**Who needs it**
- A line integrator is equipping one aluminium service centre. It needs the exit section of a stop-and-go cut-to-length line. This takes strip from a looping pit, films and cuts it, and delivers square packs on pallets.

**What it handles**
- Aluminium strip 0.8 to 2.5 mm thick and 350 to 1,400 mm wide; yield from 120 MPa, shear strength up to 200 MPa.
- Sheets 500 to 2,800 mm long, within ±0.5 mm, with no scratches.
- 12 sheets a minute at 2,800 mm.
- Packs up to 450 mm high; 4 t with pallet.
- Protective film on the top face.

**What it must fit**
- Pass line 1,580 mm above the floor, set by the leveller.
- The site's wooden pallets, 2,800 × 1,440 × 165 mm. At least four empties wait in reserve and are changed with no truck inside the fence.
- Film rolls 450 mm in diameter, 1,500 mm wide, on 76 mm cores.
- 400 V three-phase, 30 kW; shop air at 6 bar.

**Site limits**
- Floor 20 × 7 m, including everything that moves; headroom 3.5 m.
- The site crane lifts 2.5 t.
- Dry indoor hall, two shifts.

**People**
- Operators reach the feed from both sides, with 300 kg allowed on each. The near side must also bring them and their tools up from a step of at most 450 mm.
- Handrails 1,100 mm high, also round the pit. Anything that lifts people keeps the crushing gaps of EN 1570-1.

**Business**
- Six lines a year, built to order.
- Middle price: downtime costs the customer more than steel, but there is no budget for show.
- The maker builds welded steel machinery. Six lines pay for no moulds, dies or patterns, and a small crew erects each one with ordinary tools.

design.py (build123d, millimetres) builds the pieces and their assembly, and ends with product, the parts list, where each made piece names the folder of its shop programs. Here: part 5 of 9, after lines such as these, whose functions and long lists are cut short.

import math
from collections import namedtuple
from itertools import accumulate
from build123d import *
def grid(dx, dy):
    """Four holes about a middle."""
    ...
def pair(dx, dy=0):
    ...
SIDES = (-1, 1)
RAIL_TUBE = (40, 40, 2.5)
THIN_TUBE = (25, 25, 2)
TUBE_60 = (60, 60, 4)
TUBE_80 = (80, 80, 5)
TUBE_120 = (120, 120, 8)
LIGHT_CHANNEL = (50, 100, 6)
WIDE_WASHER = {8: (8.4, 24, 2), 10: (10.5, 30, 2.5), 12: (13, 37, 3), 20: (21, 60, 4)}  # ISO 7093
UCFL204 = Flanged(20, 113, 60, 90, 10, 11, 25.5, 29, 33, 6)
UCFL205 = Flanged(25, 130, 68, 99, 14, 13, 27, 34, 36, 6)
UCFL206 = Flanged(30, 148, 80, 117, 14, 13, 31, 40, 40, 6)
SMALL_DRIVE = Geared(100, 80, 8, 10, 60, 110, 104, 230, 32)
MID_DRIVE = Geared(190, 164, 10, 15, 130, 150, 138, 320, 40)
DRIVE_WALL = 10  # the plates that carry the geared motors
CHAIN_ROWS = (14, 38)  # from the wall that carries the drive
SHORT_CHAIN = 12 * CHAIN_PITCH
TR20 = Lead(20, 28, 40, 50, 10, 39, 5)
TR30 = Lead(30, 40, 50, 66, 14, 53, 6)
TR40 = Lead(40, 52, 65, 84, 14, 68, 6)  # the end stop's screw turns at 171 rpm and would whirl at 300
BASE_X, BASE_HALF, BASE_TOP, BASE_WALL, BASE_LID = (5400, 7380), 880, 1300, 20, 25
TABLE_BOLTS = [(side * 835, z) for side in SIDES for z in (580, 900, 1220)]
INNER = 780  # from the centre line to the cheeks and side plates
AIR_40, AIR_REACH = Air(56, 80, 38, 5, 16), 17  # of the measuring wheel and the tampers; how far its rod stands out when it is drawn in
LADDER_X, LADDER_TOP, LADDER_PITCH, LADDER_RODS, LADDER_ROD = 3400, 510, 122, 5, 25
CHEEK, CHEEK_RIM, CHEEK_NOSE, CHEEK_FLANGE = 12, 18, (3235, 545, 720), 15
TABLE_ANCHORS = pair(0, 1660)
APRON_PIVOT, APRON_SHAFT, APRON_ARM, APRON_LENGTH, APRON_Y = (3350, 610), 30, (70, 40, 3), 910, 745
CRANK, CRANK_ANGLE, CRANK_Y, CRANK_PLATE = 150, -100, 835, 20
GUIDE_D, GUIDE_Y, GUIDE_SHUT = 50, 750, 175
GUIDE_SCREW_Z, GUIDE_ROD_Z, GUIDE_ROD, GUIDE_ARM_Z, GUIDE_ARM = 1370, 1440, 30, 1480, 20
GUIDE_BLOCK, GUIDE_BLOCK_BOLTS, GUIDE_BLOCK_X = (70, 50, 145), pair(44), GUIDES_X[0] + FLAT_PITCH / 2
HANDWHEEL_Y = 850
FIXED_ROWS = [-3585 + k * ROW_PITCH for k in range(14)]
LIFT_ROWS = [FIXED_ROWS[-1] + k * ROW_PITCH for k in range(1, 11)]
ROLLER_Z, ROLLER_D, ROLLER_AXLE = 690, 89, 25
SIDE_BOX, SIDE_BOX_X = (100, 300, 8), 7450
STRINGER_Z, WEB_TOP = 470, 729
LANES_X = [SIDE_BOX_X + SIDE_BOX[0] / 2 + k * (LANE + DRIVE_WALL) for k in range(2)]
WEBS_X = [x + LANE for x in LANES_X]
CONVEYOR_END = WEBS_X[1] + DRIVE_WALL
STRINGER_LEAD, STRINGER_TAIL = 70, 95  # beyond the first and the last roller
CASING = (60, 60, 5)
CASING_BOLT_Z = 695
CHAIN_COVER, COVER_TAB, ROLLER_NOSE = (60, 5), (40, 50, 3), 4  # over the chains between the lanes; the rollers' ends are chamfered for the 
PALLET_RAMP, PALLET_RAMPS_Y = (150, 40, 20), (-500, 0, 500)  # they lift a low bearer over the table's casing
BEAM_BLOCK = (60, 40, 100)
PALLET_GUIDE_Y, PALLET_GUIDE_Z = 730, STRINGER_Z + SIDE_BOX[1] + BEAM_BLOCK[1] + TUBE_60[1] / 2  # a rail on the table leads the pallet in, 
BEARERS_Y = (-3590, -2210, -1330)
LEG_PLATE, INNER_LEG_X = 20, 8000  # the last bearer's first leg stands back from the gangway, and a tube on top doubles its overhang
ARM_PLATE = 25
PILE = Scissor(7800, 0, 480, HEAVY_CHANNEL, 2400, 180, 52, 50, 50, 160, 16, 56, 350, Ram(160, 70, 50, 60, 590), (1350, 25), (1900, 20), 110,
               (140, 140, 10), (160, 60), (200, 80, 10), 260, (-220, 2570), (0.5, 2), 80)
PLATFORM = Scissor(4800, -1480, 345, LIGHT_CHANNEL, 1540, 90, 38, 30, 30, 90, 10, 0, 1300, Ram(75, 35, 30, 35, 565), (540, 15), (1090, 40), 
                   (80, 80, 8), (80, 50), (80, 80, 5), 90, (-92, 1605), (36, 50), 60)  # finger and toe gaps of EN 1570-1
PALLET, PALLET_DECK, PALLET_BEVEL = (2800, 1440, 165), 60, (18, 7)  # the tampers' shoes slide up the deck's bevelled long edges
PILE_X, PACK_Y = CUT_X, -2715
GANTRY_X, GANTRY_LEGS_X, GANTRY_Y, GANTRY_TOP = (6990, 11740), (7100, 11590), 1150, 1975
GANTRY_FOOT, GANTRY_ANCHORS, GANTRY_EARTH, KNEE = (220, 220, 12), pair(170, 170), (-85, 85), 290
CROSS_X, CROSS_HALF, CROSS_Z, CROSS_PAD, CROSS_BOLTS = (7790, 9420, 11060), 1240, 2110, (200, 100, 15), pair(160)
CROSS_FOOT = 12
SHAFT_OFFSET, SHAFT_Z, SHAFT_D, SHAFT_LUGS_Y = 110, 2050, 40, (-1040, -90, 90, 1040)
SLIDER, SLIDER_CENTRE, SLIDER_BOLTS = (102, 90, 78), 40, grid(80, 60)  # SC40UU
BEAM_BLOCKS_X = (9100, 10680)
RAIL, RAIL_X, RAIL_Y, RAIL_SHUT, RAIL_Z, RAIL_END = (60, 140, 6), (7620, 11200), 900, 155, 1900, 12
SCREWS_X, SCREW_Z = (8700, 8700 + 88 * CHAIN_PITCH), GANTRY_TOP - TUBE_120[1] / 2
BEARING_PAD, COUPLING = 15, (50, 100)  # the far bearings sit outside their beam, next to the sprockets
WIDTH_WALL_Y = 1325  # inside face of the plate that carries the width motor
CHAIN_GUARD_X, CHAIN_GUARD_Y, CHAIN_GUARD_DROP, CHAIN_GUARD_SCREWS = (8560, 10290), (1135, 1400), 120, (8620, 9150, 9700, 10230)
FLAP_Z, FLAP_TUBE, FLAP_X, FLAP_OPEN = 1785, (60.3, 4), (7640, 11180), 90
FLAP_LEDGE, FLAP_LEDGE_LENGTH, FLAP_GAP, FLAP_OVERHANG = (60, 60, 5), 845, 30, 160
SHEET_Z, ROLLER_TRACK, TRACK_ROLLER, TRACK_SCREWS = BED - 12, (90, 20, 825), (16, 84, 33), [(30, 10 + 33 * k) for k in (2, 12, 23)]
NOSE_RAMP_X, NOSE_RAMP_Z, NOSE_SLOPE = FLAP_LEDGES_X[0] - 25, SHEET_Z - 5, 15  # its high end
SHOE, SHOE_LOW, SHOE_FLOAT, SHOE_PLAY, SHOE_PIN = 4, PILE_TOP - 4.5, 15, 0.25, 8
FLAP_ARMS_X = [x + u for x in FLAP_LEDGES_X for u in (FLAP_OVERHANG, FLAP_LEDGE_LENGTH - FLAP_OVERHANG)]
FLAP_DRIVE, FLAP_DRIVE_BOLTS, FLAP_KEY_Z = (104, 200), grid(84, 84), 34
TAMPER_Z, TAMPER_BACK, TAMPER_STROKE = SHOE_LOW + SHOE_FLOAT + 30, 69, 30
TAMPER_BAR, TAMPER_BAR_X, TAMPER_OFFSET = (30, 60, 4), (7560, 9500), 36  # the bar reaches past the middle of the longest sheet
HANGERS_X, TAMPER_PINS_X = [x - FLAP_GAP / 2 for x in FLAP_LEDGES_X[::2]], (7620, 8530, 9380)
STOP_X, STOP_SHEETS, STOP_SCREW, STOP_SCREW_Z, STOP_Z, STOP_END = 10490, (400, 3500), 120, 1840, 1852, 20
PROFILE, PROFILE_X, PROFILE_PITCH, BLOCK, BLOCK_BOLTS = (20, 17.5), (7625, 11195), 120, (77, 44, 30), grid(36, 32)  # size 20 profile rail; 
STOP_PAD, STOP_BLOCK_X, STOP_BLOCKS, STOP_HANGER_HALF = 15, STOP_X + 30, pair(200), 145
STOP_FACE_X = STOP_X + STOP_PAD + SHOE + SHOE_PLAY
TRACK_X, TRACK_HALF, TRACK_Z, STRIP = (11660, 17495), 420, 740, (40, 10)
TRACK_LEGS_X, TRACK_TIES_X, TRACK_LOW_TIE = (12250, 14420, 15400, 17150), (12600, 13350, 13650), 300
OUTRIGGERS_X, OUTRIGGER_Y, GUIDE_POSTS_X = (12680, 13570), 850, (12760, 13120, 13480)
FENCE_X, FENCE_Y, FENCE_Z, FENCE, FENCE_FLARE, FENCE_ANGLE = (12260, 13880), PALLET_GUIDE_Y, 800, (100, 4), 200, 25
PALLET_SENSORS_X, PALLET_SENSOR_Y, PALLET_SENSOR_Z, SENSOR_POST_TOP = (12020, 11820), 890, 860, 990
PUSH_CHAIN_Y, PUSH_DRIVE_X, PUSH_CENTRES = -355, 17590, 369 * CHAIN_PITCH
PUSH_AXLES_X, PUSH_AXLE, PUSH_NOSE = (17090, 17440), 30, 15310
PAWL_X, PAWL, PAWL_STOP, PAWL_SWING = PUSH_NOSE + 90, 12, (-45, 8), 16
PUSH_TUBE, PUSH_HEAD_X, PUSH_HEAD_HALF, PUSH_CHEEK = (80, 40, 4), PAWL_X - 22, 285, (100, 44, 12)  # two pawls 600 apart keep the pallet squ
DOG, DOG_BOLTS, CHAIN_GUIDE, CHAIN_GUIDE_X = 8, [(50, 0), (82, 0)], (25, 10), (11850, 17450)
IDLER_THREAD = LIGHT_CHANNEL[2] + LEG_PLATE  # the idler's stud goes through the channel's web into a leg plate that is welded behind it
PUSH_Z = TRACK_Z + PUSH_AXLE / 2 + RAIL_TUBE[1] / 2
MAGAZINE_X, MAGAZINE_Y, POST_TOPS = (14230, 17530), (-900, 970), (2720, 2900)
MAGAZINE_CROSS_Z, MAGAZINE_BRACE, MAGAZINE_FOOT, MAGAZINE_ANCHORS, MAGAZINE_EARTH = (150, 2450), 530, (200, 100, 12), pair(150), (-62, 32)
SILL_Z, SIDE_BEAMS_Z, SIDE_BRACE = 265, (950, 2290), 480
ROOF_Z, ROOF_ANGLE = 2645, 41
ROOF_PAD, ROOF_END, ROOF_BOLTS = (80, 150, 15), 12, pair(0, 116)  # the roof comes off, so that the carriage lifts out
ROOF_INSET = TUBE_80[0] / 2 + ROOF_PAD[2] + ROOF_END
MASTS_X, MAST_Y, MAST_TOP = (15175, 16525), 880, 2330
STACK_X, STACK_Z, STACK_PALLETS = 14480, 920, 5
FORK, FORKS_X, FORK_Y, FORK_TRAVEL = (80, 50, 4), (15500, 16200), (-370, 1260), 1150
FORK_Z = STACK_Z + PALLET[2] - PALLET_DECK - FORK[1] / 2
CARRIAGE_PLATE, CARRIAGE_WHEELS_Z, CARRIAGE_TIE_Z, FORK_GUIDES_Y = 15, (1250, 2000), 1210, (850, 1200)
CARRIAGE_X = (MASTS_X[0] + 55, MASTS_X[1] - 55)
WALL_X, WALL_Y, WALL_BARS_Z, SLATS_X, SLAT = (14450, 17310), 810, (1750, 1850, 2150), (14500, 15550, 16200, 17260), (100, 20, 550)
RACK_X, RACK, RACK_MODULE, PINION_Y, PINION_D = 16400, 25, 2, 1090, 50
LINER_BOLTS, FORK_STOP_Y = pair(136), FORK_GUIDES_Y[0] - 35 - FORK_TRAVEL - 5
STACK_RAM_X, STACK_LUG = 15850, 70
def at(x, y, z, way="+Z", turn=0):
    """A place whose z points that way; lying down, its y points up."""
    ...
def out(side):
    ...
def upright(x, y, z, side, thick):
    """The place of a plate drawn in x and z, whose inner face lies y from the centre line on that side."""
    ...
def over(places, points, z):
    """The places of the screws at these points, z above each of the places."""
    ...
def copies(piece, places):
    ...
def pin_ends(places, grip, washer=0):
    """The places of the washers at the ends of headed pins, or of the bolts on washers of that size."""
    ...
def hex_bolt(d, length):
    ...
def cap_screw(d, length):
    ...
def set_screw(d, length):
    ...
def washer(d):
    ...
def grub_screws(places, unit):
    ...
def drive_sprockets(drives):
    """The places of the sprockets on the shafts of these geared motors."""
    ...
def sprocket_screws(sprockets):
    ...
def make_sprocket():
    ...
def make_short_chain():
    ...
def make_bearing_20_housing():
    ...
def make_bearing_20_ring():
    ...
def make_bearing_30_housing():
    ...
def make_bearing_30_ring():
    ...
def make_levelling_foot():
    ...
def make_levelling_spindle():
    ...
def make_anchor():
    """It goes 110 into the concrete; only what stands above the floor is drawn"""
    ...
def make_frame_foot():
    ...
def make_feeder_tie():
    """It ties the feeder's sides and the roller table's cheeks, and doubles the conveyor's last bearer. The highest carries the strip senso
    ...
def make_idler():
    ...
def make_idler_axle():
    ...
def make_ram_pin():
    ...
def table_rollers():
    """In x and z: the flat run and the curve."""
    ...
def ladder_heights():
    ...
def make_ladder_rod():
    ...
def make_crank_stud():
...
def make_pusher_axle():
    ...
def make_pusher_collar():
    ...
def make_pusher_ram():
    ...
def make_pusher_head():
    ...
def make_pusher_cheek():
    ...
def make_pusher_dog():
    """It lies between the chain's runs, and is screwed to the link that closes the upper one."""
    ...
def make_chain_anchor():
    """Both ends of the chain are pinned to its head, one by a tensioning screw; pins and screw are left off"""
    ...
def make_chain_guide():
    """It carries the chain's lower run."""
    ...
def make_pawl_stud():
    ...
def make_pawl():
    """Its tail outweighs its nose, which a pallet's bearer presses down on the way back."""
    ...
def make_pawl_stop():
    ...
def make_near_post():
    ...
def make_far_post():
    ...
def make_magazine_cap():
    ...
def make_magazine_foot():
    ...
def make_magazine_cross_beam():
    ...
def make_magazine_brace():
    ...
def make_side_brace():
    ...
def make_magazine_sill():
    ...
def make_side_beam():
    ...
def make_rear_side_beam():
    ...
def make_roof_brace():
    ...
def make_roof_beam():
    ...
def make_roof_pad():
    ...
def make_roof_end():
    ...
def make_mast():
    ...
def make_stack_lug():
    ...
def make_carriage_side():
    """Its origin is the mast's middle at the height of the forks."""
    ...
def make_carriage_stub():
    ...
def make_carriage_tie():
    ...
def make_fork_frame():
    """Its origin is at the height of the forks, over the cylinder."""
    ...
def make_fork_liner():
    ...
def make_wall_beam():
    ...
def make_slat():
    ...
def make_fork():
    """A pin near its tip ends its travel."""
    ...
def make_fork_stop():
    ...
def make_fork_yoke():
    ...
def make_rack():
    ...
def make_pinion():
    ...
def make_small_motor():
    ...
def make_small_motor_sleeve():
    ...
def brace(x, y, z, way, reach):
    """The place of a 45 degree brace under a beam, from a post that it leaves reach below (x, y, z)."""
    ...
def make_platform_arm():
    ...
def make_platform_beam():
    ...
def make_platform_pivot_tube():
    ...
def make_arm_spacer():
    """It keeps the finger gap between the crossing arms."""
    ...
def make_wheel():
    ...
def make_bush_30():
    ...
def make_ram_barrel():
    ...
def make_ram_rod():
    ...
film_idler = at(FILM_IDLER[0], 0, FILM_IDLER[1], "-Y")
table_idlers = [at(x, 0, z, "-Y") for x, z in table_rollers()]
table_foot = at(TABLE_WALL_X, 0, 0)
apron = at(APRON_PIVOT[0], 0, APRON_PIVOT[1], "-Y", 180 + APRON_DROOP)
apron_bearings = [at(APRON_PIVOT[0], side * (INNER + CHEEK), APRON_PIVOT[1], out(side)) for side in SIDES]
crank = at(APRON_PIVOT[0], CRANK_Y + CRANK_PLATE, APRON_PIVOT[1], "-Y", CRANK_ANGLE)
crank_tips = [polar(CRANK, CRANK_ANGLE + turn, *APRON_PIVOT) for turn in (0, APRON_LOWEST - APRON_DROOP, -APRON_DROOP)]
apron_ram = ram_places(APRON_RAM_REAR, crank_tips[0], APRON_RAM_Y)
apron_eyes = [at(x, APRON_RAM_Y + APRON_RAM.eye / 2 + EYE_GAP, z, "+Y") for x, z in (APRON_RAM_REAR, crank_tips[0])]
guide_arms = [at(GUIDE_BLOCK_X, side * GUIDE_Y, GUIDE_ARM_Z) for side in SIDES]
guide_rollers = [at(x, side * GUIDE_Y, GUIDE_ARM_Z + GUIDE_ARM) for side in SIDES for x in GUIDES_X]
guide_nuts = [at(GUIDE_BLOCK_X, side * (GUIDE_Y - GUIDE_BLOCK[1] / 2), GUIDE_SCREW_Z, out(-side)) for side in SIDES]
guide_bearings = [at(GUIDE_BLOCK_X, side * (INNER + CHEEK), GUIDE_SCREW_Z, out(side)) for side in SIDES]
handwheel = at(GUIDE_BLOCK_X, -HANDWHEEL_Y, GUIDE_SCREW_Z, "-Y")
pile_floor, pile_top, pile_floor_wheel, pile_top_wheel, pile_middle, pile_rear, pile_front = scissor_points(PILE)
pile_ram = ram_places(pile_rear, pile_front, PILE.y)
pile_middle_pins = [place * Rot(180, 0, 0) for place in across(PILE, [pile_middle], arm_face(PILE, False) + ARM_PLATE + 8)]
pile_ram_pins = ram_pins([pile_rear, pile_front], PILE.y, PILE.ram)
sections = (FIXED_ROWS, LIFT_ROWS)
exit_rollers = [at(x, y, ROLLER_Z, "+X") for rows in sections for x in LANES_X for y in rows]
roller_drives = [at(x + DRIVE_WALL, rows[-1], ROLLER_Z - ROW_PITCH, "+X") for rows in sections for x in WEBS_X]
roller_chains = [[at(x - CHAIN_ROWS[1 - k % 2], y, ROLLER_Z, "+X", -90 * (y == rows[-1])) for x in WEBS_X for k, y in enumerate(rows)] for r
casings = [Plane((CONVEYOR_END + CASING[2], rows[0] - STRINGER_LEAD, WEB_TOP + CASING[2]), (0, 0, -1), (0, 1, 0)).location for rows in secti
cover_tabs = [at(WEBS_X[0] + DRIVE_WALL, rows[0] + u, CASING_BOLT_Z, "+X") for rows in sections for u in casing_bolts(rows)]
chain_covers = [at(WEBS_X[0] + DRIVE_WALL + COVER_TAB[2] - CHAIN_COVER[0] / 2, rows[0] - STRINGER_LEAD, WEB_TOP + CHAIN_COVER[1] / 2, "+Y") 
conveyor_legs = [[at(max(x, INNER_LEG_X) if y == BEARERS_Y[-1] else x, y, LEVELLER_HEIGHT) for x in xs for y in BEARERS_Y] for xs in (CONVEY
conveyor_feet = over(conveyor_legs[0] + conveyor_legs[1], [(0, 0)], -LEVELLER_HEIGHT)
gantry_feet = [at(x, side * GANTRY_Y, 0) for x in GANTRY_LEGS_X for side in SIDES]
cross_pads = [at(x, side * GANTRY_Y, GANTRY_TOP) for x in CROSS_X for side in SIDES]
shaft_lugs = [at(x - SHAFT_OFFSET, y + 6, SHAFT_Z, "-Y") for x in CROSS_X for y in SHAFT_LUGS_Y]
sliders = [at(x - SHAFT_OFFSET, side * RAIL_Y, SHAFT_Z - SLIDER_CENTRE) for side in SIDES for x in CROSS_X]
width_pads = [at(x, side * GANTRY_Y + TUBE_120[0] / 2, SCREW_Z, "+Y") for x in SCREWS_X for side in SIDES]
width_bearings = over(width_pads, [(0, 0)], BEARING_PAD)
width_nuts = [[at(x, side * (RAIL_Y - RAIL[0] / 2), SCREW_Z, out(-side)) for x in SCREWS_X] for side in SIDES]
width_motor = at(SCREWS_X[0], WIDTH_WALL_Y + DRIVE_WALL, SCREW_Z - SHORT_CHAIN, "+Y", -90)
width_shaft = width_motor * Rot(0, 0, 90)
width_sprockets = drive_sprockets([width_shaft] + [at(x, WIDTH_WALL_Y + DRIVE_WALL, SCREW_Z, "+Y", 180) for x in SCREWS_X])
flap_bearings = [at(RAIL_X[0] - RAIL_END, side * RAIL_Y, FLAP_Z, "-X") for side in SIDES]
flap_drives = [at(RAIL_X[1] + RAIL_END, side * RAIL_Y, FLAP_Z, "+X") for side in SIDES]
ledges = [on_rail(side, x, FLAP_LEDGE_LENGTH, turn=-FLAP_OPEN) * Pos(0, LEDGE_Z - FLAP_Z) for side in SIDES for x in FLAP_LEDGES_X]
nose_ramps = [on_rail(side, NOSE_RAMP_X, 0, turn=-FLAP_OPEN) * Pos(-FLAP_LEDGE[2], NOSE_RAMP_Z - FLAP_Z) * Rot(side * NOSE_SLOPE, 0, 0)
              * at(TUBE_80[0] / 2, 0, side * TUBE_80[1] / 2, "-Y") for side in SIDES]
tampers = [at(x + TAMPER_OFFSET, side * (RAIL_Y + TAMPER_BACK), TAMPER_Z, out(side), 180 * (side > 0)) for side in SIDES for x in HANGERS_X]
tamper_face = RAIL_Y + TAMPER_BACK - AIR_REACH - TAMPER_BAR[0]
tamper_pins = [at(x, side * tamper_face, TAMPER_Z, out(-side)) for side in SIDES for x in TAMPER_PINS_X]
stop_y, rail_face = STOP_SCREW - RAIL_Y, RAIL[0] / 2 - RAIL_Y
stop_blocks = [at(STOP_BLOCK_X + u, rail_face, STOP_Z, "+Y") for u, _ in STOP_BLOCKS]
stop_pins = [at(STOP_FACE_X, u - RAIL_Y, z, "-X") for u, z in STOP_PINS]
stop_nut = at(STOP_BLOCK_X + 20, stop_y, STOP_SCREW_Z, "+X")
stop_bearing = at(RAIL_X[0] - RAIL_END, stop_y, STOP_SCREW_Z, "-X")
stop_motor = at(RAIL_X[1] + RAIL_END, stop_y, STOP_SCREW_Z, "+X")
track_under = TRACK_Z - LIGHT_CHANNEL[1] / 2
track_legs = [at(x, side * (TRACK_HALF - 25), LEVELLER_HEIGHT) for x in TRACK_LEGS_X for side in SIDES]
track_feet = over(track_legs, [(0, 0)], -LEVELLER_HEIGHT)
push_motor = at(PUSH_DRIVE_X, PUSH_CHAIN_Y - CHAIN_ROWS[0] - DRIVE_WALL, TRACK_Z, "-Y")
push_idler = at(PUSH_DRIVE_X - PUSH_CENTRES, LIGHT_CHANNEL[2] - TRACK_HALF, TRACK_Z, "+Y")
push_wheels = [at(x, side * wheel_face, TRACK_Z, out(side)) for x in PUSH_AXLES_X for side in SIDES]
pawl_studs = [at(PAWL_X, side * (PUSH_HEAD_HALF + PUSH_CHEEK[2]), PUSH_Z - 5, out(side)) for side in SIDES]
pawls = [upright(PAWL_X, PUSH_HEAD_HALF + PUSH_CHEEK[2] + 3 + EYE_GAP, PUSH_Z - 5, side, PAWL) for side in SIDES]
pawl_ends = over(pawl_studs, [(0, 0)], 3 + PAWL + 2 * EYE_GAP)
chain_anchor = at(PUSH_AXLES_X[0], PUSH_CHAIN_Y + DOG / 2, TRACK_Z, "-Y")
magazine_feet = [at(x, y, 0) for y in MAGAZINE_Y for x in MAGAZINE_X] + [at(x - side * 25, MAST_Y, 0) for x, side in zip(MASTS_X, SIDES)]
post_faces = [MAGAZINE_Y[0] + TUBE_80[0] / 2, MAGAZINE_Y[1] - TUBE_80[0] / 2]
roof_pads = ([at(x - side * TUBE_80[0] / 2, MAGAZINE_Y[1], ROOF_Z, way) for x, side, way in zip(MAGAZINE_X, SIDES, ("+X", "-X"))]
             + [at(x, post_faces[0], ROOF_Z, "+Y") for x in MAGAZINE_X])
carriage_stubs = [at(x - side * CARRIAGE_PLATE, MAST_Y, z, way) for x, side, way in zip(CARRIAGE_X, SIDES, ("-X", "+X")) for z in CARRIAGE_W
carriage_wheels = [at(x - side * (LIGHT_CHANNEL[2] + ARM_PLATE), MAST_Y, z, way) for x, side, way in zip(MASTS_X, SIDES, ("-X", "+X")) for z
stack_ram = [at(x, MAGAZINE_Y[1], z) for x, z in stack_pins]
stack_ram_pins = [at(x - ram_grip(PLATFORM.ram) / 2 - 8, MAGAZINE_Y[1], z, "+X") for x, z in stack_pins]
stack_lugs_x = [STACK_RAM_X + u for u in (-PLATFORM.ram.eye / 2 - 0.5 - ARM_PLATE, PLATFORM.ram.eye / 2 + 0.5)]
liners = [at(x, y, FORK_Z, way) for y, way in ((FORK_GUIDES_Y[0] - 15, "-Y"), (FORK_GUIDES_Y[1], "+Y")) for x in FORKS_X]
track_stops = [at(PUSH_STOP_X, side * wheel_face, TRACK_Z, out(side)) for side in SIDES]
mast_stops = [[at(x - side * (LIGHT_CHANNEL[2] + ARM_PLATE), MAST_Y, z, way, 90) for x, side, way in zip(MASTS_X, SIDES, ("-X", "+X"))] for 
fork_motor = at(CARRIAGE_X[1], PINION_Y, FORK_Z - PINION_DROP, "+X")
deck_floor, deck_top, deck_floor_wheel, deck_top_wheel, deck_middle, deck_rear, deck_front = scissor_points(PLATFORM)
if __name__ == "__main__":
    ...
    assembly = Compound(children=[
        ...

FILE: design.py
        at(GUIDE_BLOCK_X, INNER, GUIDE_ROD_Z, "-Y") * make_guide_rod(),  # Guide rod-1
        *copies(make_guide_block(), [at(GUIDE_BLOCK_X, side * GUIDE_Y, GUIDE_ARM_Z - GUIDE_BLOCK[2], "+Z", 180 * (side > 0)) for side in SIDES]),  # Guide block
        *copies(make_guide_nut(), guide_nuts),  # Guide nut
        *copies(cap_screw(5, 20), over(guide_nuts, pair(TR20.bolts), TR20.thick)),  # Cap screw M5x20
        *copies(make_guide_arm(), guide_arms),  # Guide arm
        *copies(cap_screw(8, 35), over(guide_arms, GUIDE_BLOCK_BOLTS, GUIDE_ARM)),  # Cap screw M8x35
        *copies(make_guide_stud(), guide_rollers),  # Guide stud
        *copies(make_guide_roller(), guide_rollers),  # Guide roller
        *copies(cap_screw(12, 35), [at(GUIDE_BLOCK_X, side * (INNER + CHEEK), GUIDE_ROD_Z, out(side)) for side in SIDES]),  # Cap screw M12x35
        at(GUIDE_BLOCK_X, -HANDWHEEL_Y - 40, GUIDE_SCREW_Z, "+Y") * make_guide_screw(),  # Guide screw-1
        *copies(make_bearing_20_housing(), guide_bearings),  # Bearing 20 housing
        *copies(make_bearing_20_ring(), guide_bearings),  # Bearing 20 ring
        *copies(hex_bolt(10, 25), over(guide_bearings, pair(UCFL204.bolts), UCFL204.flange)),  # Bolt M10x25
        *copies(set_screw(6, 6), grub_screws(guide_bearings, UCFL204)),  # Set screw M6x6
        handwheel * make_handwheel(),  # Handwheel-1
        handwheel * at(0, TR20.d / 2 + 10, 12, "+Y") * set_screw(10, 10),  # Set screw M10x10-7
        *copies(make_idler(), table_idlers),  # Idler
        *copies(make_idler_axle(), table_idlers),  # Idler axle
        film_idler * make_idler(),  # Idler-22
        film_idler * make_idler_axle(),  # Idler axle-22
        *copies(make_ladder_rod(), [at(LADDER_X, INNER, z, "-Y") for z in ladder_heights()]),  # Ladder rod
        *copies(hex_bolt(8, 25), [at(x, side * (INNER + CHEEK), z, out(side)) for side in SIDES for x, z in table_rollers() + [(LADDER_X, z) for z in ladder_heights()]]),  # Bolt M8x25
        crank * Pos(0, 0, 2 * CRANK_Y + CRANK_PLATE) * Rot(180, 0, 0) * make_apron_shaft(),  # Apron shaft-1
        *copies(make_apron_arm(), [apron * at(-35, 0, side * APRON_Y, "+X") for side in SIDES]),  # Apron arm
        apron * Pos(APRON_LENGTH / 2, 0, -APRON_Y - APRON_ARM[1] / 2) * make_apron_rod(),  # Apron rod-1
        *copies(make_bearing_30_housing(), apron_bearings),  # Bearing 30 housing
        *copies(make_bearing_30_ring(), apron_bearings),  # Bearing 30 ring
        *copies(hex_bolt(14, 25), over(apron_bearings, pair(UCFL206.bolts), UCFL206.flange)),  # Bolt M14x25
        *copies(set_screw(6, 6), grub_screws(apron_bearings, UCFL206)),  # Set screw M6x6
        crank * make_apron_crank(),  # Apron crank-1
        at(crank_tips[0][0], CRANK_Y + CRANK_PLATE, crank_tips[0][1], "+Y") * make_crank_stud(),  # Crank stud-1
        crank * at(0, -COUPLING[0] / 2, CRANK_PLATE / 2, "+Y") * make_spring_pin(),  # Spring pin-1
        apron_ram[0] * make_apron_barrel(),  # Apron barrel-1
        apron_ram[1] * make_apron_ram_rod(),  # Apron ram rod-1
        *copies(washer(8), apron_eyes),  # Washer M8
        *copies(hex_bolt(8, 16), over(apron_eyes, [(0, 0)], WIDE_WASHER[8][2])),  # Bolt M8x16
        *copies(cap_screw(12, 35), [at(BASE_X[0] - CHEEK_FLANGE, y, z, "-X") for y, z in TABLE_BOLTS]),  # Cap screw M12x35
        *copies(make_anchor(), over([table_foot], TABLE_ANCHORS, 0)),  # Anchor
        # Pile lift
        *copies(make_lift_arm(), arm_places(PILE, True)),  # Lift arm
        arm_frame(PILE, True, arm_face(PILE, True)) * Pos(PILE.front[0] + PILE.reach + PILE.beam[0] / 2, 0, 0) * make_lift_beam(),  # Lift beam-1
        arm_frame(PILE, True, arm_face(PILE, True)) * make_lift_pivot_tube(),  # Lift pivot tube-1
        *copies(make_lift_rod_lug(), [arm_frame(PILE, True, y) * Pos(PILE.front[0] + PILE.reach, 0, 0) * Rot(0, 0, 180) for y in lug_faces(PILE)]),  # Lift rod lug
        *copies(make_lift_inner_stub(), across(PILE, [pile_floor, pile_top_wheel], arm_face(PILE, True))),  # Lift inner stub
        *copies(make_bush_50(), across(PILE, [pile_middle], arm_face(PILE, True))),  # Bush 50
        *copies(make_lift_arm(), arm_places(PILE, False)),  # Lift arm
        arm_frame(PILE, False, arm_face(PILE, False)) * Pos(PILE.length - 330, 0, 0) * make_lift_outer_tie(),  # Lift outer tie-1
        *copies(make_lift_outer_stub(), across(PILE, [pile_top, pile_floor_wheel], arm_face(PILE, False))),  # Lift outer stub
        *copies(make_bush_50(), across(PILE, [pile_middle], arm_face(PILE, False) + 1)),  # Bush 50
        *copies(make_lift_middle_pin(), pile_middle_pins),  # Lift middle pin
        *copies(washer(20), pin_ends(pile_middle_pins, middle_grip(PILE))),  # Washer M20
        *copies(hex_bolt(20, 40), pin_ends(pile_middle_pins, middle_grip(PILE), 20)),  # Bolt M20x40
        *copies(make_lift_pivot_block(), across(PILE, [pile_floor, pile_top], block_face(PILE))),  # Lift pivot block
        *copies(make_lift_wheel(), across(PILE, [pile_floor_wheel, pile_top_wheel], block_face(PILE))),  # Lift wheel
        *copies(make_bush_50(), across(PILE, [pile_floor, pile_top, pile_floor_wheel, pile_top_wheel], block_face(PILE))),  # Bush 50
        at(tie_points(PILE)[0][0], PILE.y + block_face(PILE), pile_floor[1], "-Y") * make_lift_ram_tie(),  # Lift ram tie-1
        *copies(make_lift_end_tie(), [at(x, PILE.y + block_face(PILE), z, "-Y") for x, z in tie_points(PILE)[1:]]),  # Lift end tie
        *copies(make_lift_tie_plate(), across(PILE, tie_points(PILE), block_face(PILE))),  # Lift tie plate
        *copies(make_lift_floor_lug(), [at(pile_rear[0] - PILE.reach, PILE.y + y, pile_floor[1], "-Y") for y in lug_faces(PILE)]),  # Lift floor lug
        *copies(make_lift_floor_channel(), channel_places(PILE, floor_span(PILE)[0], pile_floor[1])),  # Lift floor channel
        *copies(make_frame_foot(), frame_feet(PILE)),  # Frame foot
        *copies(make_lift_chock(), parked_chocks(PILE, block_face(PILE))),  # Lift chock
        *copies(hex_bolt(16, 30), parked_chocks(PILE, PILE.half)),  # Bolt M16x30
        *copies(hex_bolt(16, 30), over(across(PILE, tie_points(PILE), PILE.half), block_bolts(PILE, PILE.tie_plate), 0)),  # Bolt M16x30
        *copies(hex_bolt(16, 30), over(across(PILE, [pile_floor], PILE.half), block_bolts(PILE, PILE.block), 0)),  # Bolt M16x30
        pile_ram[0] * make_lift_barrel(),  # Lift barrel-1
        pile_ram[1] * make_lift_rod(),  # Lift rod-1
        *copies(make_lift_ram_pin(), pile_ram_pins),  # Lift ram pin
        *copies(washer(20), pin_ends(pile_ram_pins, ram_grip(PILE.ram))),  # Washer M20
        *copies(hex_bolt(20, 40), pin_ends(pile_ram_pins, ram_grip(PILE.ram), 20)),  # Bolt M20x40
        *copies(make_lift_table_channel(), channel_places(PILE, SIDE_BOX_X - SIDE_BOX[0] / 2, pile_top[1])),  # Lift table channel
        at(SIDE_BOX_X, LIFT_ROWS[0] - STRINGER_LEAD, STRINGER_Z + SIDE_BOX[1] / 2, "+Y") * make_table_side(),  # Table side-1
        *copies(make_table_web(), [at(x, LIFT_ROWS[0], ROLLER_Z, "+X") for x in WEBS_X]),  # Table web
        *copies(hex_bolt(16, 30), over(across(PILE, [pile_top], PILE.half), block_bolts(PILE, PILE.block), 0)),  # Bolt M16x30
        # Exit conveyor
        *copies(make_conveyor_bearer(), [at(SIDE_BOX_X - 40, y, STRINGER_Z - TUBE_80[1] / 2, "+X") for y in BEARERS_Y]),  # Conveyor bearer
        at(SIDE_BOX_X, FIXED_ROWS[0] - STRINGER_LEAD, STRINGER_Z + SIDE_BOX[1] / 2, "+Y") * make_conveyor_side(),  # Conveyor side-1
        at(LANES_X[0], FIXED_ROWS[0] - STRINGER_LEAD, STRINGER_Z, "-Y") * make_side_cap(),  # Side cap-1
        *copies(make_conveyor_web(), [at(x, FIXED_ROWS[0], ROLLER_Z, "+X") for x in WEBS_X]),  # Conveyor web
        at(LANES_X[0], BEARERS_Y[-1], STRINGER_Z + TUBE_80[1] / 2, "+X") * make_feeder_tie(),  # Feeder tie-7
        at(LANES_X[1], FIXED_ROWS[0] - STRINGER_LEAD, STRINGER_Z, "-Y") * make_pack_stop(),  # Pack stop-1
        at(CONVEYOR_END, FIXED_ROWS[0] - STRINGER_LEAD, STRINGER_Z, "-Y") * make_casing_end(),  # Casing end-1
        *copies(make_conveyor_leg(), over(conveyor_legs[0], [(0, 0)], LEG_PLATE)),  # Conveyor leg
        *copies(make_middle_leg(), over(conveyor_legs[1], [(0, 0)], LEG_PLATE)),  # Middle leg
        *copies(make_conveyor_leg_plate(), conveyor_legs[0]),  # Conveyor leg plate
        *copies(make_leg_plate(), conveyor_legs[1]),  # Leg plate
        *copies(make_levelling_foot(), conveyor_feet),  # Levelling foot
        *copies(make_levelling_spindle(), conveyor_feet),  # Levelling spindle
        *copies(make_roller_motor(), roller_drives),  # Roller motor
        *copies(make_roller_motor_shaft(), roller_drives),  # Roller motor shaft
        *copies(hex_bolt(10, 25), over(roller_drives, grid(MID_DRIVE.bolts, MID_DRIVE.bolts), MID_DRIVE.thick)),  # Bolt M10x25
        *copies(make_sprocket(), drive_sprockets(roller_drives)),  # Sprocket
        *copies(set_screw(6, 10), sprocket_screws(drive_sprockets(roller_drives))),  # Set screw M6x10
        *copies(make_exit_roller(), exit_rollers),  # Exit roller
        *copies(make_exit_roller_core(), exit_rollers),  # Exit roller core
        *copies(make_roller_axle(), [at(SIDE_BOX_X - SIDE_BOX[0] / 2 + SIDE_BOX[2] + 0.5, y, ROLLER_Z, "+X") for y in FIXED_ROWS + LIFT_ROWS]),  # Roller axle
        *copies(make_short_chain(), roller_chains[0] + roller_chains[1]),  # Short chain
        casings[0] * make_conveyor_casing(),  # Conveyor casing-1
        casings[1] * make_table_casing(),  # Table casing-1
        *copies(hex_bolt(8, 16), [at(CONVEYOR_END + CASING[2], rows[0] + u, CASING_BOLT_Z, "+X") for rows in sections for u in casing_bolts(rows)]),  # Bolt M8x16
        chain_covers[0] * make_conveyor_chain_cover(),  # Conveyor chain cover-1
        chain_covers[1] * make_table_chain_cover(),  # Table chain cover-1
        *copies(make_cover_tab(), cover_tabs),  # Cover tab
        *copies(hex_bolt(8, 12), over(cover_tabs, [(0, 0)], COVER_TAB[2])),  # Bolt M8x12
        *copies(make_pallet_ramp(), [at(CONVEYOR_END + CASING[2], y + PALLET_RAMP[2] / 2, WEB_TOP + CASING[2], "-Y") for y in PALLET_RAMPS_Y]),  # Pallet ramp

        at(SIDE_BOX_X - 30, PALLET_GUIDE_Y + TUBE_60[0] / 2, PALLET_GUIDE_Z, "+X") * make_pallet_guide(),  # Pallet guide-1
        at(SIDE_BOX_X, PALLET_GUIDE_Y, STRINGER_Z + SIDE_BOX[1] + BEAM_BLOCK[1] / 2, "+Y") * make_beam_block(),  # Beam block-1
        *copies(make_anchor(), frame_feet(PILE)),  # Anchor
        *copies(make_pallet(), [at(PILE_X, y, ROLLER_Z + ROLLER_D / 2) for y in (PACK_Y, 0)]),  # Pallet
        *copies(make_pack(), [at(PILE_X, y, ROLLER_Z + ROLLER_D / 2 + PALLET[2]) for y in (PACK_Y, 0)]),  # Pack
        # Gantry
        *copies(make_gantry_beam(), [at(GANTRY_X[0], side * GANTRY_Y, SCREW_Z, "+X") for side in SIDES]),  # Gantry beam
        *copies(make_gantry_leg(), over(gantry_feet, [(0, 0)], GANTRY_FOOT[2])),  # Gantry leg
        *copies(make_gantry_foot(), gantry_feet),  # Gantry foot
        *copies(make_beam_cap(), [at(x, side * GANTRY_Y, SCREW_Z - 5, way) for x, way in zip(GANTRY_X, ("-X", "+X")) for side in SIDES]),  # Beam cap
        *copies(make_knee(), [at(x - k * TUBE_120[0] / 2, side * GANTRY_Y - 5 * k, GANTRY_TOP - TUBE_120[1], out(k)) for x, k in zip(GANTRY_LEGS_X, SIDES) for side in SIDES]),  # Knee
        *copies(make_beam_block(), [at(x - 50, -GANTRY_Y, GANTRY_TOP + 20, "+X") for x in BEAM_BLOCKS_X]),  # Beam block
        *copies(make_bearing_pad(), width_pads),  # Bearing pad
        *copies(make_cross_pad(), cross_pads),  # Cross pad
        *copies(make_width_motor_cheek(), [at(SCREWS_X[0] + u, GANTRY_Y + TUBE_120[0] / 2, GANTRY_TOP - TUBE_120[1], "+X") for u in (-115, 105)]),  # Width motor cheek
        at(SCREWS_X[0], WIDTH_WALL_Y, SCREW_Z - SHORT_CHAIN, "+Y") * make_width_motor_plate(),  # Width motor plate-1
        *copies(make_anchor(), over(gantry_feet, GANTRY_ANCHORS, 0)),  # Anchor
        *copies(make_bearing_30_housing(), width_bearings),  # Bearing 30 housing
        *copies(make_bearing_30_ring(), width_bearings),  # Bearing 30 ring
        *copies(hex_bolt(14, 25), over(width_bearings, pair(UCFL206.bolts), UCFL206.flange)),  # Bolt M14x25
        *copies(make_cross_member(), [at(x, CROSS_HALF, CROSS_Z, "-Y") for x in CROSS_X]),  # Cross member
        *copies(make_cross_cap(), [at(x, side * CROSS_HALF, CROSS_Z, out(side)) for x in CROSS_X for side in SIDES]),  # Cross cap
        *copies(make_cross_riser(), over(cross_pads, [(0, 0)], CROSS_PAD[2] + CROSS_FOOT)),  # Cross riser
        *copies(make_cross_foot(), over(cross_pads, [(0, 0)], CROSS_PAD[2])),  # Cross foot
        *copies(make_shaft_lug(), shaft_lugs),  # Shaft lug
        *copies(make_slider(), sliders),  # Slider
        *copies(make_rail_shaft(), [at(x - SHAFT_OFFSET, SHAFT_LUGS_Y[-1] + 15, SHAFT_Z, "-Y") for x in CROSS_X]),  # Rail shaft
        *copies(set_screw(6, 10), [place * at(-SHAFT_D / 2 - 10, 0, 6, "-X") for place in shaft_lugs[::4] + shaft_lugs[3::4]]),  # Set screw M6x10
        *copies(hex_bolt(10, 25), over(cross_pads, CROSS_BOLTS, CROSS_PAD[2] + CROSS_FOOT)),  # Bolt M10x25
        # Stacker rails with flaps, tamper and end stop
        at(RAIL_X[0], -RAIL_Y, RAIL_Z, "+X") * make_near_rail(),  # Near rail-1
        at(RAIL_X[0], RAIL_Y, RAIL_Z, "+X") * make_far_rail(),  # Far rail-1
        *copies(make_slider_pad(), [place * at(0, 45, (RAIL_Z + RAIL[1] / 2 - SHAFT_Z + SLIDER_CENTRE) / 2, "-Y") for place in sliders]),  # Slider pad
        on_rail(-1, RAIL_X[0] - RAIL_END, RAIL_END) * make_near_head_plate(),  # Near head plate-1
        on_rail(-1, RAIL_X[1], RAIL_END) * make_near_tail_plate(),  # Near tail plate-1
        on_rail(1, RAIL_X[0] - RAIL_END, RAIL_END) * make_far_head_plate(),  # Far head plate-1
        on_rail(1, RAIL_X[1], RAIL_END) * make_far_tail_plate(),  # Far tail plate-1
        *copies(make_tamper_hanger(), [on_rail(side, x - 5, 10) for side in SIDES for x in HANGERS_X]),  # Tamper hanger
        *copies(make_tamper_plate(), over(tampers, [(0, 0)], -10)),  # Tamper plate
        *copies(make_flap_tube(), [on_rail(side, FLAP_X[0], FLAP_X[1] - FLAP_X[0]) for side in SIDES]),  # Flap tube
        *copies(make_flap_arm(), [on_rail(side, x - 5, 10, turn=-FLAP_OPEN) for side in SIDES for x in FLAP_ARMS_X]),  # Flap arm
        *copies(make_flap_arm(), [on_rail(side, NOSE_RAMP_X - 10, 10, turn=-FLAP_OPEN) for side in SIDES]),  # Flap arm
        *copies(make_flap_ledge(), over(ledges, [(-FLAP_LEDGE[2], 0)], 0)),  # Flap ledge
        *copies(make_roller_track(), over(ledges, [(0, FLAP_LEDGE[2])], 0)),  # Roller track
        *copies(cap_screw(5, 20), [place * at(u, 0, z, "-Y") for place in ledges for u, z in TRACK_SCREWS]),  # Cap screw M5x20
        *copies(make_flap_pivot(), [at(FLAP_X[0] + 30, side * RAIL_Y, FLAP_Z, "-X") for side in SIDES]),  # Flap pivot
        *copies(make_flap_drive_pivot(), [at(FLAP_X[1] - 30, side * RAIL_Y, FLAP_Z, "+X") for side in SIDES]),  # Flap drive pivot
        *copies(make_flap_key(), over(flap_drives, [(0, 0)], FLAP_KEY_Z)),  # Flap key
        *copies(make_bearing_25_housing(), flap_bearings),  # Bearing 25 housing
        *copies(make_bearing_25_ring(), flap_bearings),  # Bearing 25 ring
        *copies(hex_bolt(14, 25), over(flap_bearings, pair(UCFL205.bolts), UCFL205.flange)),  # Bolt M14x25
        *copies(set_screw(6, 6), grub_screws(flap_bearings, UCFL205)),  # Set screw M6x6
        *copies(make_flap_actuator(), flap_drives),  # Flap actuator
        *copies(make_flap_actuator_hub(), flap_drives),  # Flap actuator hub
        *copies(cap_screw(8, 20), over(flap_drives, FLAP_DRIVE_BOLTS, 10)),  # Cap screw M8x20
        *copies(washer(10), over(flap_drives, [(0, 0)], FLAP_DRIVE[1])),  # Washer M10
        *copies(hex_bolt(10, 25), over(flap_drives, [(0, 0)], FLAP_DRIVE[1] + WIDE_WASHER[10][2])),  # Bolt M10x25
        *copies(make_air_cylinder(), tampers),  # Air cylinder
        *copies(make_air_rod(), tampers),  # Air rod
        *copies(cap_screw(5, 90), over(tampers, grid(AIR_40.bolts, AIR_40.bolts), AIR_40.height)),  # Cap screw M5x90
        *copies(make_tamper_bar(), [at(TAMPER_BAR_X[0], side * (tamper_face + TAMPER_BAR[0] / 2), TAMPER_Z, "+X", 180 * (side > 0)) for side in SIDES]),  # Tamper bar
        *copies(make_tamper_shoe(), [upright(TAMPER_BAR_X[0], tamper_face - SHOE_PLAY - SHOE, SHOE_LOW, side, SHOE) for side in SIDES]),  # Tamper shoe
        *copies(make_shoe_pin(), tamper_pins + stop_pins),  # Shoe pin
        *copies(cap_screw(8, 20), [place * at(0, 0, -AIR_REACH - TAMPER_BAR[2], "-Z") for place in tampers]),  # Cap screw M8x20
        at(PROFILE_X[0], rail_face, STOP_Z, "+Y", 180) * make_profile_rail(),  # Profile rail-1
        *copies(make_profile_carriage(), stop_blocks),  # Profile carriage
        *copies(cap_screw(5, 20), [at(x, rail_face + PROFILE[1] - 8.5, STOP_Z, "+Y") for x in profile_screws()]),  # Cap screw M5x20
        at(STOP_BLOCK_X, rail_face + BLOCK[2] + 12, STOP_Z, "-Y") * make_stop_hanger(),  # Stop hanger-1
        at(STOP_FACE_X, -RAIL_Y, SHOE_LOW, "+X") * make_stop_face(),  # Stop face-1
        stop_nut * Pos(0, 0, -12) * make_stop_nut_lug(),  # Stop nut lug-1
        at(STOP_X + STOP_PAD, -RAIL_Y, SHOE_LOW, "+X") * make_stop_shoe(),  # Stop shoe-1
        at(STOP_X, -RAIL_Y, SHOE_LOW, "+X") * make_stop_pad(),  # Stop pad-1
        stop_nut * make_stop_nut(),  # Stop nut-1
        *copies(cap_screw(6, 25), over([stop_nut], pair(TR40.bolts), TR40.thick)),  # Cap screw M6x25
        *copies(cap_screw(5, 20), over(stop_blocks, BLOCK_BOLTS, BLOCK[2] + 12)),  # Cap screw M5x20
        at(RAIL_X[0] - RAIL_END - UCFL204.height, stop_y, STOP_SCREW_Z, "+X") * make_stop_screw(),  # Stop screw-1
        stop_bearing * make_bearing_20_housing(),  # Bearing 20 housing-3
        stop_bearing * make_bearing_20_ring(),  # Bearing 20 ring-3
        *copies(hex_bolt(10, 25), over([stop_bearing], pair(UCFL204.bolts), UCFL204.flange)),  # Bolt M10x25
        *copies(set_screw(6, 6), grub_screws([stop_bearing], UCFL204)),  # Set screw M6x6
        stop_motor * make_small_motor(),  # Small motor-1
        stop_motor * make_small_motor_sleeve(),  # Small motor sleeve-1
        *copies(cap_screw(8, 20), over([stop_motor], grid(SMALL_DRIVE.bolts, SMALL_DRIVE.bolts), SMALL_DRIVE.thick)),  # Cap screw M8x20
        stop_motor * Pos(0, 0, SMALL_DRIVE.thick + SMALL_DRIVE.depth) * washer(8),  # Washer M8-3
        stop_motor * Pos(0, 0, SMALL_DRIVE.thick + SMALL_DRIVE.depth + WIDE_WASHER[8][2]) * hex_bolt(8, 16),  # Bolt M8x16-12
        *copies(make_right_hand_nut(), width_nuts[0]),  # Right hand nut
        *copies(make_left_hand_nut(), width_nuts[1]),  # Left hand nut
        *copies(cap_screw(6, 25), over(width_nuts[0] + width_nuts[1], pair(TR30.bolts), TR30.thick)),  # Cap screw M6x25
        *copies(cap_screw(8, 90), over(sliders, SLIDER_BOLTS, SLIDER[2])),  # Cap screw M8x90
        # Width drive
        *copies(make_right_hand_screw(), [at(x, -1, SCREW_Z, "-Y") for x in SCREWS_X]),  # Right hand screw
        *copies(make_coupling(), [at(x, COUPLING[1] / 2, SCREW_Z, "-Y") for x in SCREWS_X]),  # Coupling
        *copies(make_left_hand_screw(), [at(x, 1, SCREW_Z, "+Y", 180) for x in SCREWS_X]),  # Left hand screw
        *copies(make_spring_pin(), [at(x, side * (COUPLING[1] / 4 + 1), SCREW_Z - COUPLING[0] / 2) for x in SCREWS_X for side in SIDES]),  # Spring pin
        *copies(set_screw(6, 6), grub_screws(width_bearings, UCFL206)),  # Set screw M6x6
        *copies(make_sprocket(), width_sprockets),  # Sprocket
        width_motor * make_axis_motor(),  # Axis motor-1
        width_shaft * make_axis_motor_shaft(),  # Axis motor shaft-1
        *copies(hex_bolt(10, 25), over([width_motor], grid(MID_DRIVE.bolts, MID_DRIVE.bolts), MID_DRIVE.thick)),  # Bolt M10x25
        *copies(set_screw(6, 10), sprocket_screws(width_sprockets)),  # Set screw M6x10
        at(SCREWS_X[0], WIDTH_WALL_Y - CHAIN_ROWS[0], SCREW_Z, "-Y", -90) * make_short_chain(),  # Short chain-49
        at(SCREWS_X[0], WIDTH_WALL_Y - CHAIN_ROWS[1], SCREW_Z, "-Y") * make_width_chain(),  # Width chain-1
        at(CHAIN_GUARD_X[1], CHAIN_GUARD_Y[1], GANTRY_TOP + 2, "-X") * make_chain_guard(),  # Chain guard-1
        *copies(make_chain_guard_end(), [at(x, 0, GANTRY_TOP, "+X") for x in (CHAIN_GUARD_X[0] - 2, CHAIN_GUARD_X[1])]),  # Chain guard end
        *copies(cap_screw(6, 12), [at(x, GANTRY_Y, GANTRY_TOP + 2) for x in CHAIN_GUARD_SCREWS]),  # Cap screw M6x12
        # Pallet track and pusher
        *copies(make_track_rail(), [at(TRACK_X[0], side * TRACK_HALF, TRACK_Z, "+X", 180 * (side > 0)) for side in SIDES]),  # Track rail
        *copies(make_track_tie(), [at(x, TRACK_HALF + 5, track_under - TUBE_60[1] / 2, "-Y") for x in TRACK_LEGS_X + TRACK_TIES_X]),  # Track tie
        *copies(make_wear_strip(), [at(TRACK_X[0], side * (TRACK_HALF - 25), TRACK_Z + (LIGHT_CHANNEL[1] + STRIP[1]) / 2, "+X") for side in SIDES]),  # Wear strip
        *copies(make_track_leg(), over(track_legs, [(0, 0)], LEG_PLATE)),  # Track leg
        *copies(make_leg_plate(), track_legs),  # Leg plate
        *copies(make_track_low_tie(), [at(x, TRACK_HALF + 5 - TUBE_60[0], TRACK_LOW_TIE, "-Y") for x in TRACK_LEGS_X]),  # Track low tie
        *copies(make_outrigger(), [at(x, OUTRIGGER_Y, track_under - RAIL_TUBE[1] / 2, "-Y") for x in OUTRIGGERS_X]),  # Outrigger
        *copies(make_fence_bearer(), [at(OUTRIGGERS_X[0] + RAIL_TUBE[0] / 2, side * (FENCE_Y + FENCE[1] + THIN_TUBE[0] / 2), track_under - RAIL_TUBE[1] / 2, "+X") for side in SIDES]),  # Fence bearer
        *copies(make_fence_post(), [at(x, side * (FENCE_Y + FENCE[1] + THIN_TUBE[0] / 2), track_under) for x in GUIDE_POSTS_X for side in SIDES]),  # Fence post
        *copies(make_fence(), [at(sum(FENCE_X) / 2, side * FENCE_Y, FENCE_Z, "+Z", 180 * (side < 0)) for side in SIDES]),  # Fence
        *copies(make_sensor_arm(), [at(x, side * (TRACK_HALF - LIGHT_CHANNEL[0]), track_under - THIN_TUBE[1] / 2, out(side)) for x, side in zip(PALLET_SENSORS_X, SIDES)]),  # Sensor arm
        *copies(make_sensor_post(), [at(x, side * (PALLET_SENSOR_Y + THIN_TUBE[0] / 2), track_under, "+Z", 180 * (side < 0)) for x, side in zip(PALLET_SENSORS_X, SIDES)]),  # Sensor post
        push_motor * Pos(0, 0, -DRIVE_WALL) * make_pusher_motor_plate(),  # Pusher motor plate-1
        push_idler * Pos(0, 0, -IDLER_THREAD) * make_leg_plate(),  # Leg plate-12
        *copies(make_levelling_foot(), track_feet),  # Levelling foot
        *copies(make_levelling_spindle(), track_feet),  # Levelling spindle
        at(CHAIN_GUIDE_X[0], PUSH_CHAIN_Y, track_under + CHAIN_GUIDE[1] / 2, "+X") * make_chain_guide(),  # Chain guide-1
        at(PUSH_HEAD_X + PUSH_TUBE[0] / 2, 0, PUSH_Z, "+X") * make_pusher_ram(),  # Pusher ram-1
        at(PUSH_HEAD_X, PUSH_HEAD_HALF, PUSH_Z, "-Y") * make_pusher_head(),  # Pusher head-1
        *copies(make_pusher_cheek(), [upright(PUSH_HEAD_X, PUSH_HEAD_HALF, PUSH_Z, side, PUSH_CHEEK[2]) for side in SIDES]),  # Pusher cheek
        *copies(make_pusher_axle(), [at(x, TRACK_HALF - LIGHT_CHANNEL[2] - 1, TRACK_Z, "-Y") for x in PUSH_AXLES_X]),  # Pusher axle
        chain_anchor * Pos(0, 0, -DOG) * make_pusher_dog(),  # Pusher dog-1
        chain_anchor * make_chain_anchor(),  # Chain anchor-1
        *copies(cap_screw(8, 20), [chain_anchor * at(u, v, -DOG, "-Z") for u, v in DOG_BOLTS]),  # Cap screw M8x20
        *copies(make_pusher_collar(), over(push_wheels, [(0, 0)], -5.5)),  # Pusher collar
        *copies(make_pawl_stud(), pawl_studs),  # Pawl stud
        *copies(make_pawl_stop(), [at(PAWL_X + PAWL_STOP[0], side * PUSH_HEAD_HALF, PUSH_Z - 5 + PAWL_STOP[1], out(side)) for side in SIDES]),  # Pawl stop
        *copies(make_pawl(), pawls),  # Pawl
        pawl_ends[0] * washer(8),  # Washer M8-4
        pawl_ends[1] * washer(8),  # Washer M8-5
        pawl_ends[0] * Pos(0, 0, WIDE_WASHER[8][2]) * hex_bolt(8, 16),  # Bolt M8x16-13
        pawl_ends[1] * Pos(0, 0, WIDE_WASHER[8][2]) * hex_bolt(8, 16),  # Bolt M8x16-14
        *copies(make_wheel(), push_wheels),  # Wheel
        *copies(make_bush_30(), push_wheels),  # Bush 30
        *copies(make_wheel_stop(), track_stops),  # Wheel stop
        *copies(hex_bolt(10, 25), over(track_stops, [(0, 0)], ARM_PLATE + LIGHT_CHANNEL[2])),  # Bolt M10x25
        push_idler * make_chain_idler_stud(),  # Chain idler stud-1
        push_idler * make_chain_idler(),  # Chain idler-1
        push_motor * make_axis_motor(),  # Axis motor-2
        push_motor * make_axis_motor_shaft(),  # Axis motor shaft-2
        *copies(hex_bolt(10, 25), over([push_motor], grid(MID_DRIVE.bolts, MID_DRIVE.bolts), MID_DRIVE.thick)),  # Bolt M10x25
        *copies(make_sprocket(), drive_sprockets([push_motor])),  # Sprocket
        *copies(set_screw(6, 10), sprocket_screws(drive_sprockets([push_motor]))),  # Set screw M6x10
        at(PUSH_DRIVE_X - PUSH_CENTRES, PUSH_CHAIN_Y, TRACK_Z, "-Y") * make_pusher_chain(),  # Pusher chain-1
        # Pallet magazine
        at(MAGAZINE_X[0] + TUBE_80[0] / 2, MAGAZINE_Y[1], SILL_Z, "+X") * make_magazine_sill(),  # Magazine sill-1
        *copies(make_far_post(), over(magazine_feet[2:4], [(0, 0)], MAGAZINE_FOOT[2])),  # Far post
        *copies(make_magazine_cross_beam(), [at(x, post_faces[0], z, "+Y") for x in MAGAZINE_X for z in MAGAZINE_CROSS_Z]),  # Magazine cross beam
        *copies(make_near_post(), over(magazine_feet[:2], [(0, 0)], MAGAZINE_FOOT[2])),  # Near post
        *copies(make_mast(), [at(x, MAST_Y, MAGAZINE_FOOT[2], "+Z", 180 * (side > 0)) for x, side in zip(MASTS_X, SIDES)]),  # Mast
        *copies(make_magazine_foot(), magazine_feet),  # Magazine foot
        *copies(make_magazine_cap(), [at(x, y, z) for y, z in zip(MAGAZINE_Y, POST_TOPS) for x in MAGAZINE_X]),  # Magazine cap
        *copies(make_magazine_cap(), nose_ramps),  # Magazine cap
        *copies(make_magazine_brace(), [brace(x, y, MAGAZINE_CROSS_Z[1] - TUBE_80[1] / 2, (0, -side, 0), MAGAZINE_BRACE) for x in MAGAZINE_X for y, side in zip(post_faces, SIDES)]),  # Magazine brace
        *copies(make_side_beam(), [at(MAGAZINE_X[0] + TUBE_80[0] / 2, MAGAZINE_Y[1], z, "+X") for z in SIDE_BEAMS_Z]),  # Side beam
        *copies(make_rear_side_beam(), [at(MAGAZINE_X[1] - TUBE_80[0] / 2, MAGAZINE_Y[1], z, "-X") for z in SIDE_BEAMS_Z]),  # Rear side beam
        *copies(make_side_brace(), [brace(x - side * TUBE_80[0] / 2, MAGAZINE_Y[1], SIDE_BEAMS_Z[0] - TUBE_80[1] / 2, (-side, 0, 0), SIDE_BRACE) for x, side in zip(MAGAZINE_X, SIDES)]),  # Side brace
        *copies(make_stack_lug(), [at(x, MAGAZINE_Y[1], SILL_Z + TUBE_80[1] / 2, "+X", 90) for x in stack_lugs_x]),  # Stack lug
        *copies(make_roof_pad(), roof_pads),  # Roof pad
        *copies(make_wheel_stop(), mast_stops[0]),  # Wheel stop
        *copies(hex_bolt(10, 25), over(mast_stops[0], [(0, 0)], ARM_PLATE + LIGHT_CHANNEL[2])),  # Bolt M10x25
        at(CARRIAGE_X[0] + CARRIAGE_PLATE, MAGAZINE_Y[1], CARRIAGE_TIE_Z, "+X") * make_carriage_tie(),  # Carriage tie-1
        *copies(make_carriage_side(), [at(x, MAST_Y, FORK_Z, "+X") for x in (CARRIAGE_X[0], CARRIAGE_X[1] - CARRIAGE_PLATE)]),  # Carriage side
        *copies(make_fork_frame(), [at(STACK_RAM_X, y, FORK_Z, "-Y") for y in FORK_GUIDES_Y]),  # Fork frame
        *copies(make_carriage_stub(), carriage_stubs),  # Carriage stub
        *copies(make_stack_lug(), [at(x, MAGAZINE_Y[1], CARRIAGE_TIE_Z - TUBE_80[1] / 2, "+X", -90) for x in stack_lugs_x]),  # Stack lug
        *copies(make_wall_beam(), [at(WALL_X[0], WALL_Y - TUBE_60[0] / 2, z, "+X") for z in WALL_BARS_Z]),  # Wall beam
        *copies(make_slat(), [at(x, WALL_Y - TUBE_60[0] - SLAT[1] / 2, WALL_BARS_Z[-1] + 40 - SLAT[2]) for x in SLATS_X]),  # Slat
        *copies(make_wheel(), carriage_wheels),  # Wheel
        *copies(make_bush_30(), carriage_wheels),  # Bush 30
        *copies(make_fork_liner(), liners),  # Fork liner
        *copies(washer(10), over(liners, LINER_BOLTS, 20)),  # Washer M10
        *copies(hex_bolt(10, 40), over(liners, LINER_BOLTS, 20 + WIDE_WASHER[10][2])),  # Bolt M10x40
        *copies(make_wheel_stop(), mast_stops[1]),  # Wheel stop
        *copies(hex_bolt(10, 25), over(mast_stops[1], [(0, 0)], ARM_PLATE + LIGHT_CHANNEL[2])),  # Bolt M10x25
        stack_ram[0] * make_ram_barrel(),  # Ram barrel-1
        stack_ram[1] * make_ram_rod(),  # Ram rod-1
        *copies(make_ram_pin(), stack_ram_pins),  # Ram pin
        *copies(washer(12), pin_ends(stack_ram_pins, ram_grip(PLATFORM.ram))),  # Washer M12
        *copies(hex_bolt(12, 25), pin_ends(stack_ram_pins, ram_grip(PLATFORM.ram), 12)),  # Bolt M12x25
        fork_motor * make_pinion(),  # Pinion-1
        fork_motor * make_small_motor(),  # Small motor-2
        fork_motor * make_small_motor_sleeve(),  # Small motor sleeve-2
        *copies(cap_screw(8, 20), over([fork_motor], grid(SMALL_DRIVE.bolts, SMALL_DRIVE.bolts), SMALL_DRIVE.thick)),  # Cap screw M8x20
        fork_motor * Pos(0, 0, SMALL_DRIVE.thick + SMALL_DRIVE.depth) * washer(8),  # Washer M8-6
        fork_motor * Pos(0, 0, SMALL_DRIVE.thick + SMALL_DRIVE.depth + WIDE_WASHER[8][2]) * hex_bolt(8, 16),  # Bolt M8x16-15
        at(FORKS_X[0] - 50, FORK_Y[1] + 10, FORK_Z, "+X") * make_fork_yoke(),  # Fork yoke-1
        *copies(make_fork(), [at(x, FORK_Y[1], FORK_Z, "-Y") for x in FORKS_X]),  # Fork

        at(RACK_X, FORK_Y[1], FORK_Z, "-Y") * make_rack(),  # Rack-1
        at(RACK_X, FORK_Y[1] + 20, FORK_Z, "+Y") * hex_bolt(10, 40),  # Bolt M10x40-13
        *copies(make_fork_stop(), [at(x - 50, FORK_STOP_Y, FORK_Z, "+X") for x in FORKS_X]),  # Fork stop
        at(MAGAZINE_X[0] + ROOF_INSET, MAGAZINE_Y[1], ROOF_Z, "+X") * make_roof_beam(),  # Roof beam-1
        *copies(make_roof_brace(), [at(x, MAGAZINE_Y[0] + ROOF_INSET, ROOF_Z, "+Y", 180 * (side > 0)) * Rot(0, -ROOF_ANGLE, 0) for x, side in zip(MAGAZINE_X, SIDES)]),  # Roof brace
        *copies(make_roof_end(), over(roof_pads, [(0, 0)], ROOF_PAD[2])),  # Roof end
        *copies(hex_bolt(10, 25), over(roof_pads, ROOF_BOLTS, ROOF_PAD[2] + ROOF_END)),  # Bolt M10x25
        *copies(make_anchor(), over(magazine_feet, MAGAZINE_ANCHORS, 0)),  # Anchor
        *copies(make_pallet(), [at(STACK_X, 0, STACK_Z + k * PALLET[2]) for k in range(STACK_PALLETS)]),  # Pallet
        # Lifting platform
        *copies(make_platform_arm(), arm_places(PLATFORM, True)),  # Platform arm
        *copies(make_platform_beam(), [arm_frame(PLATFORM, True, arm_face(PLATFORM, True)) * Pos(s, 0, 0) for s in (PLATFORM.front[0] + PLATFORM.reach + PLATFORM.beam[0] / 2, 300)]),  # Platform beam
        arm_frame(PLATFORM, True, arm_face(PLATFORM, True)) * make_platform_pivot_tube(),  # Platform pivot tube-1
        *copies(make_arm_spacer(), across(PLATFORM, [deck_middle], arm_face(PLATFORM, True) + ARM_PLATE)),  # Arm spacer
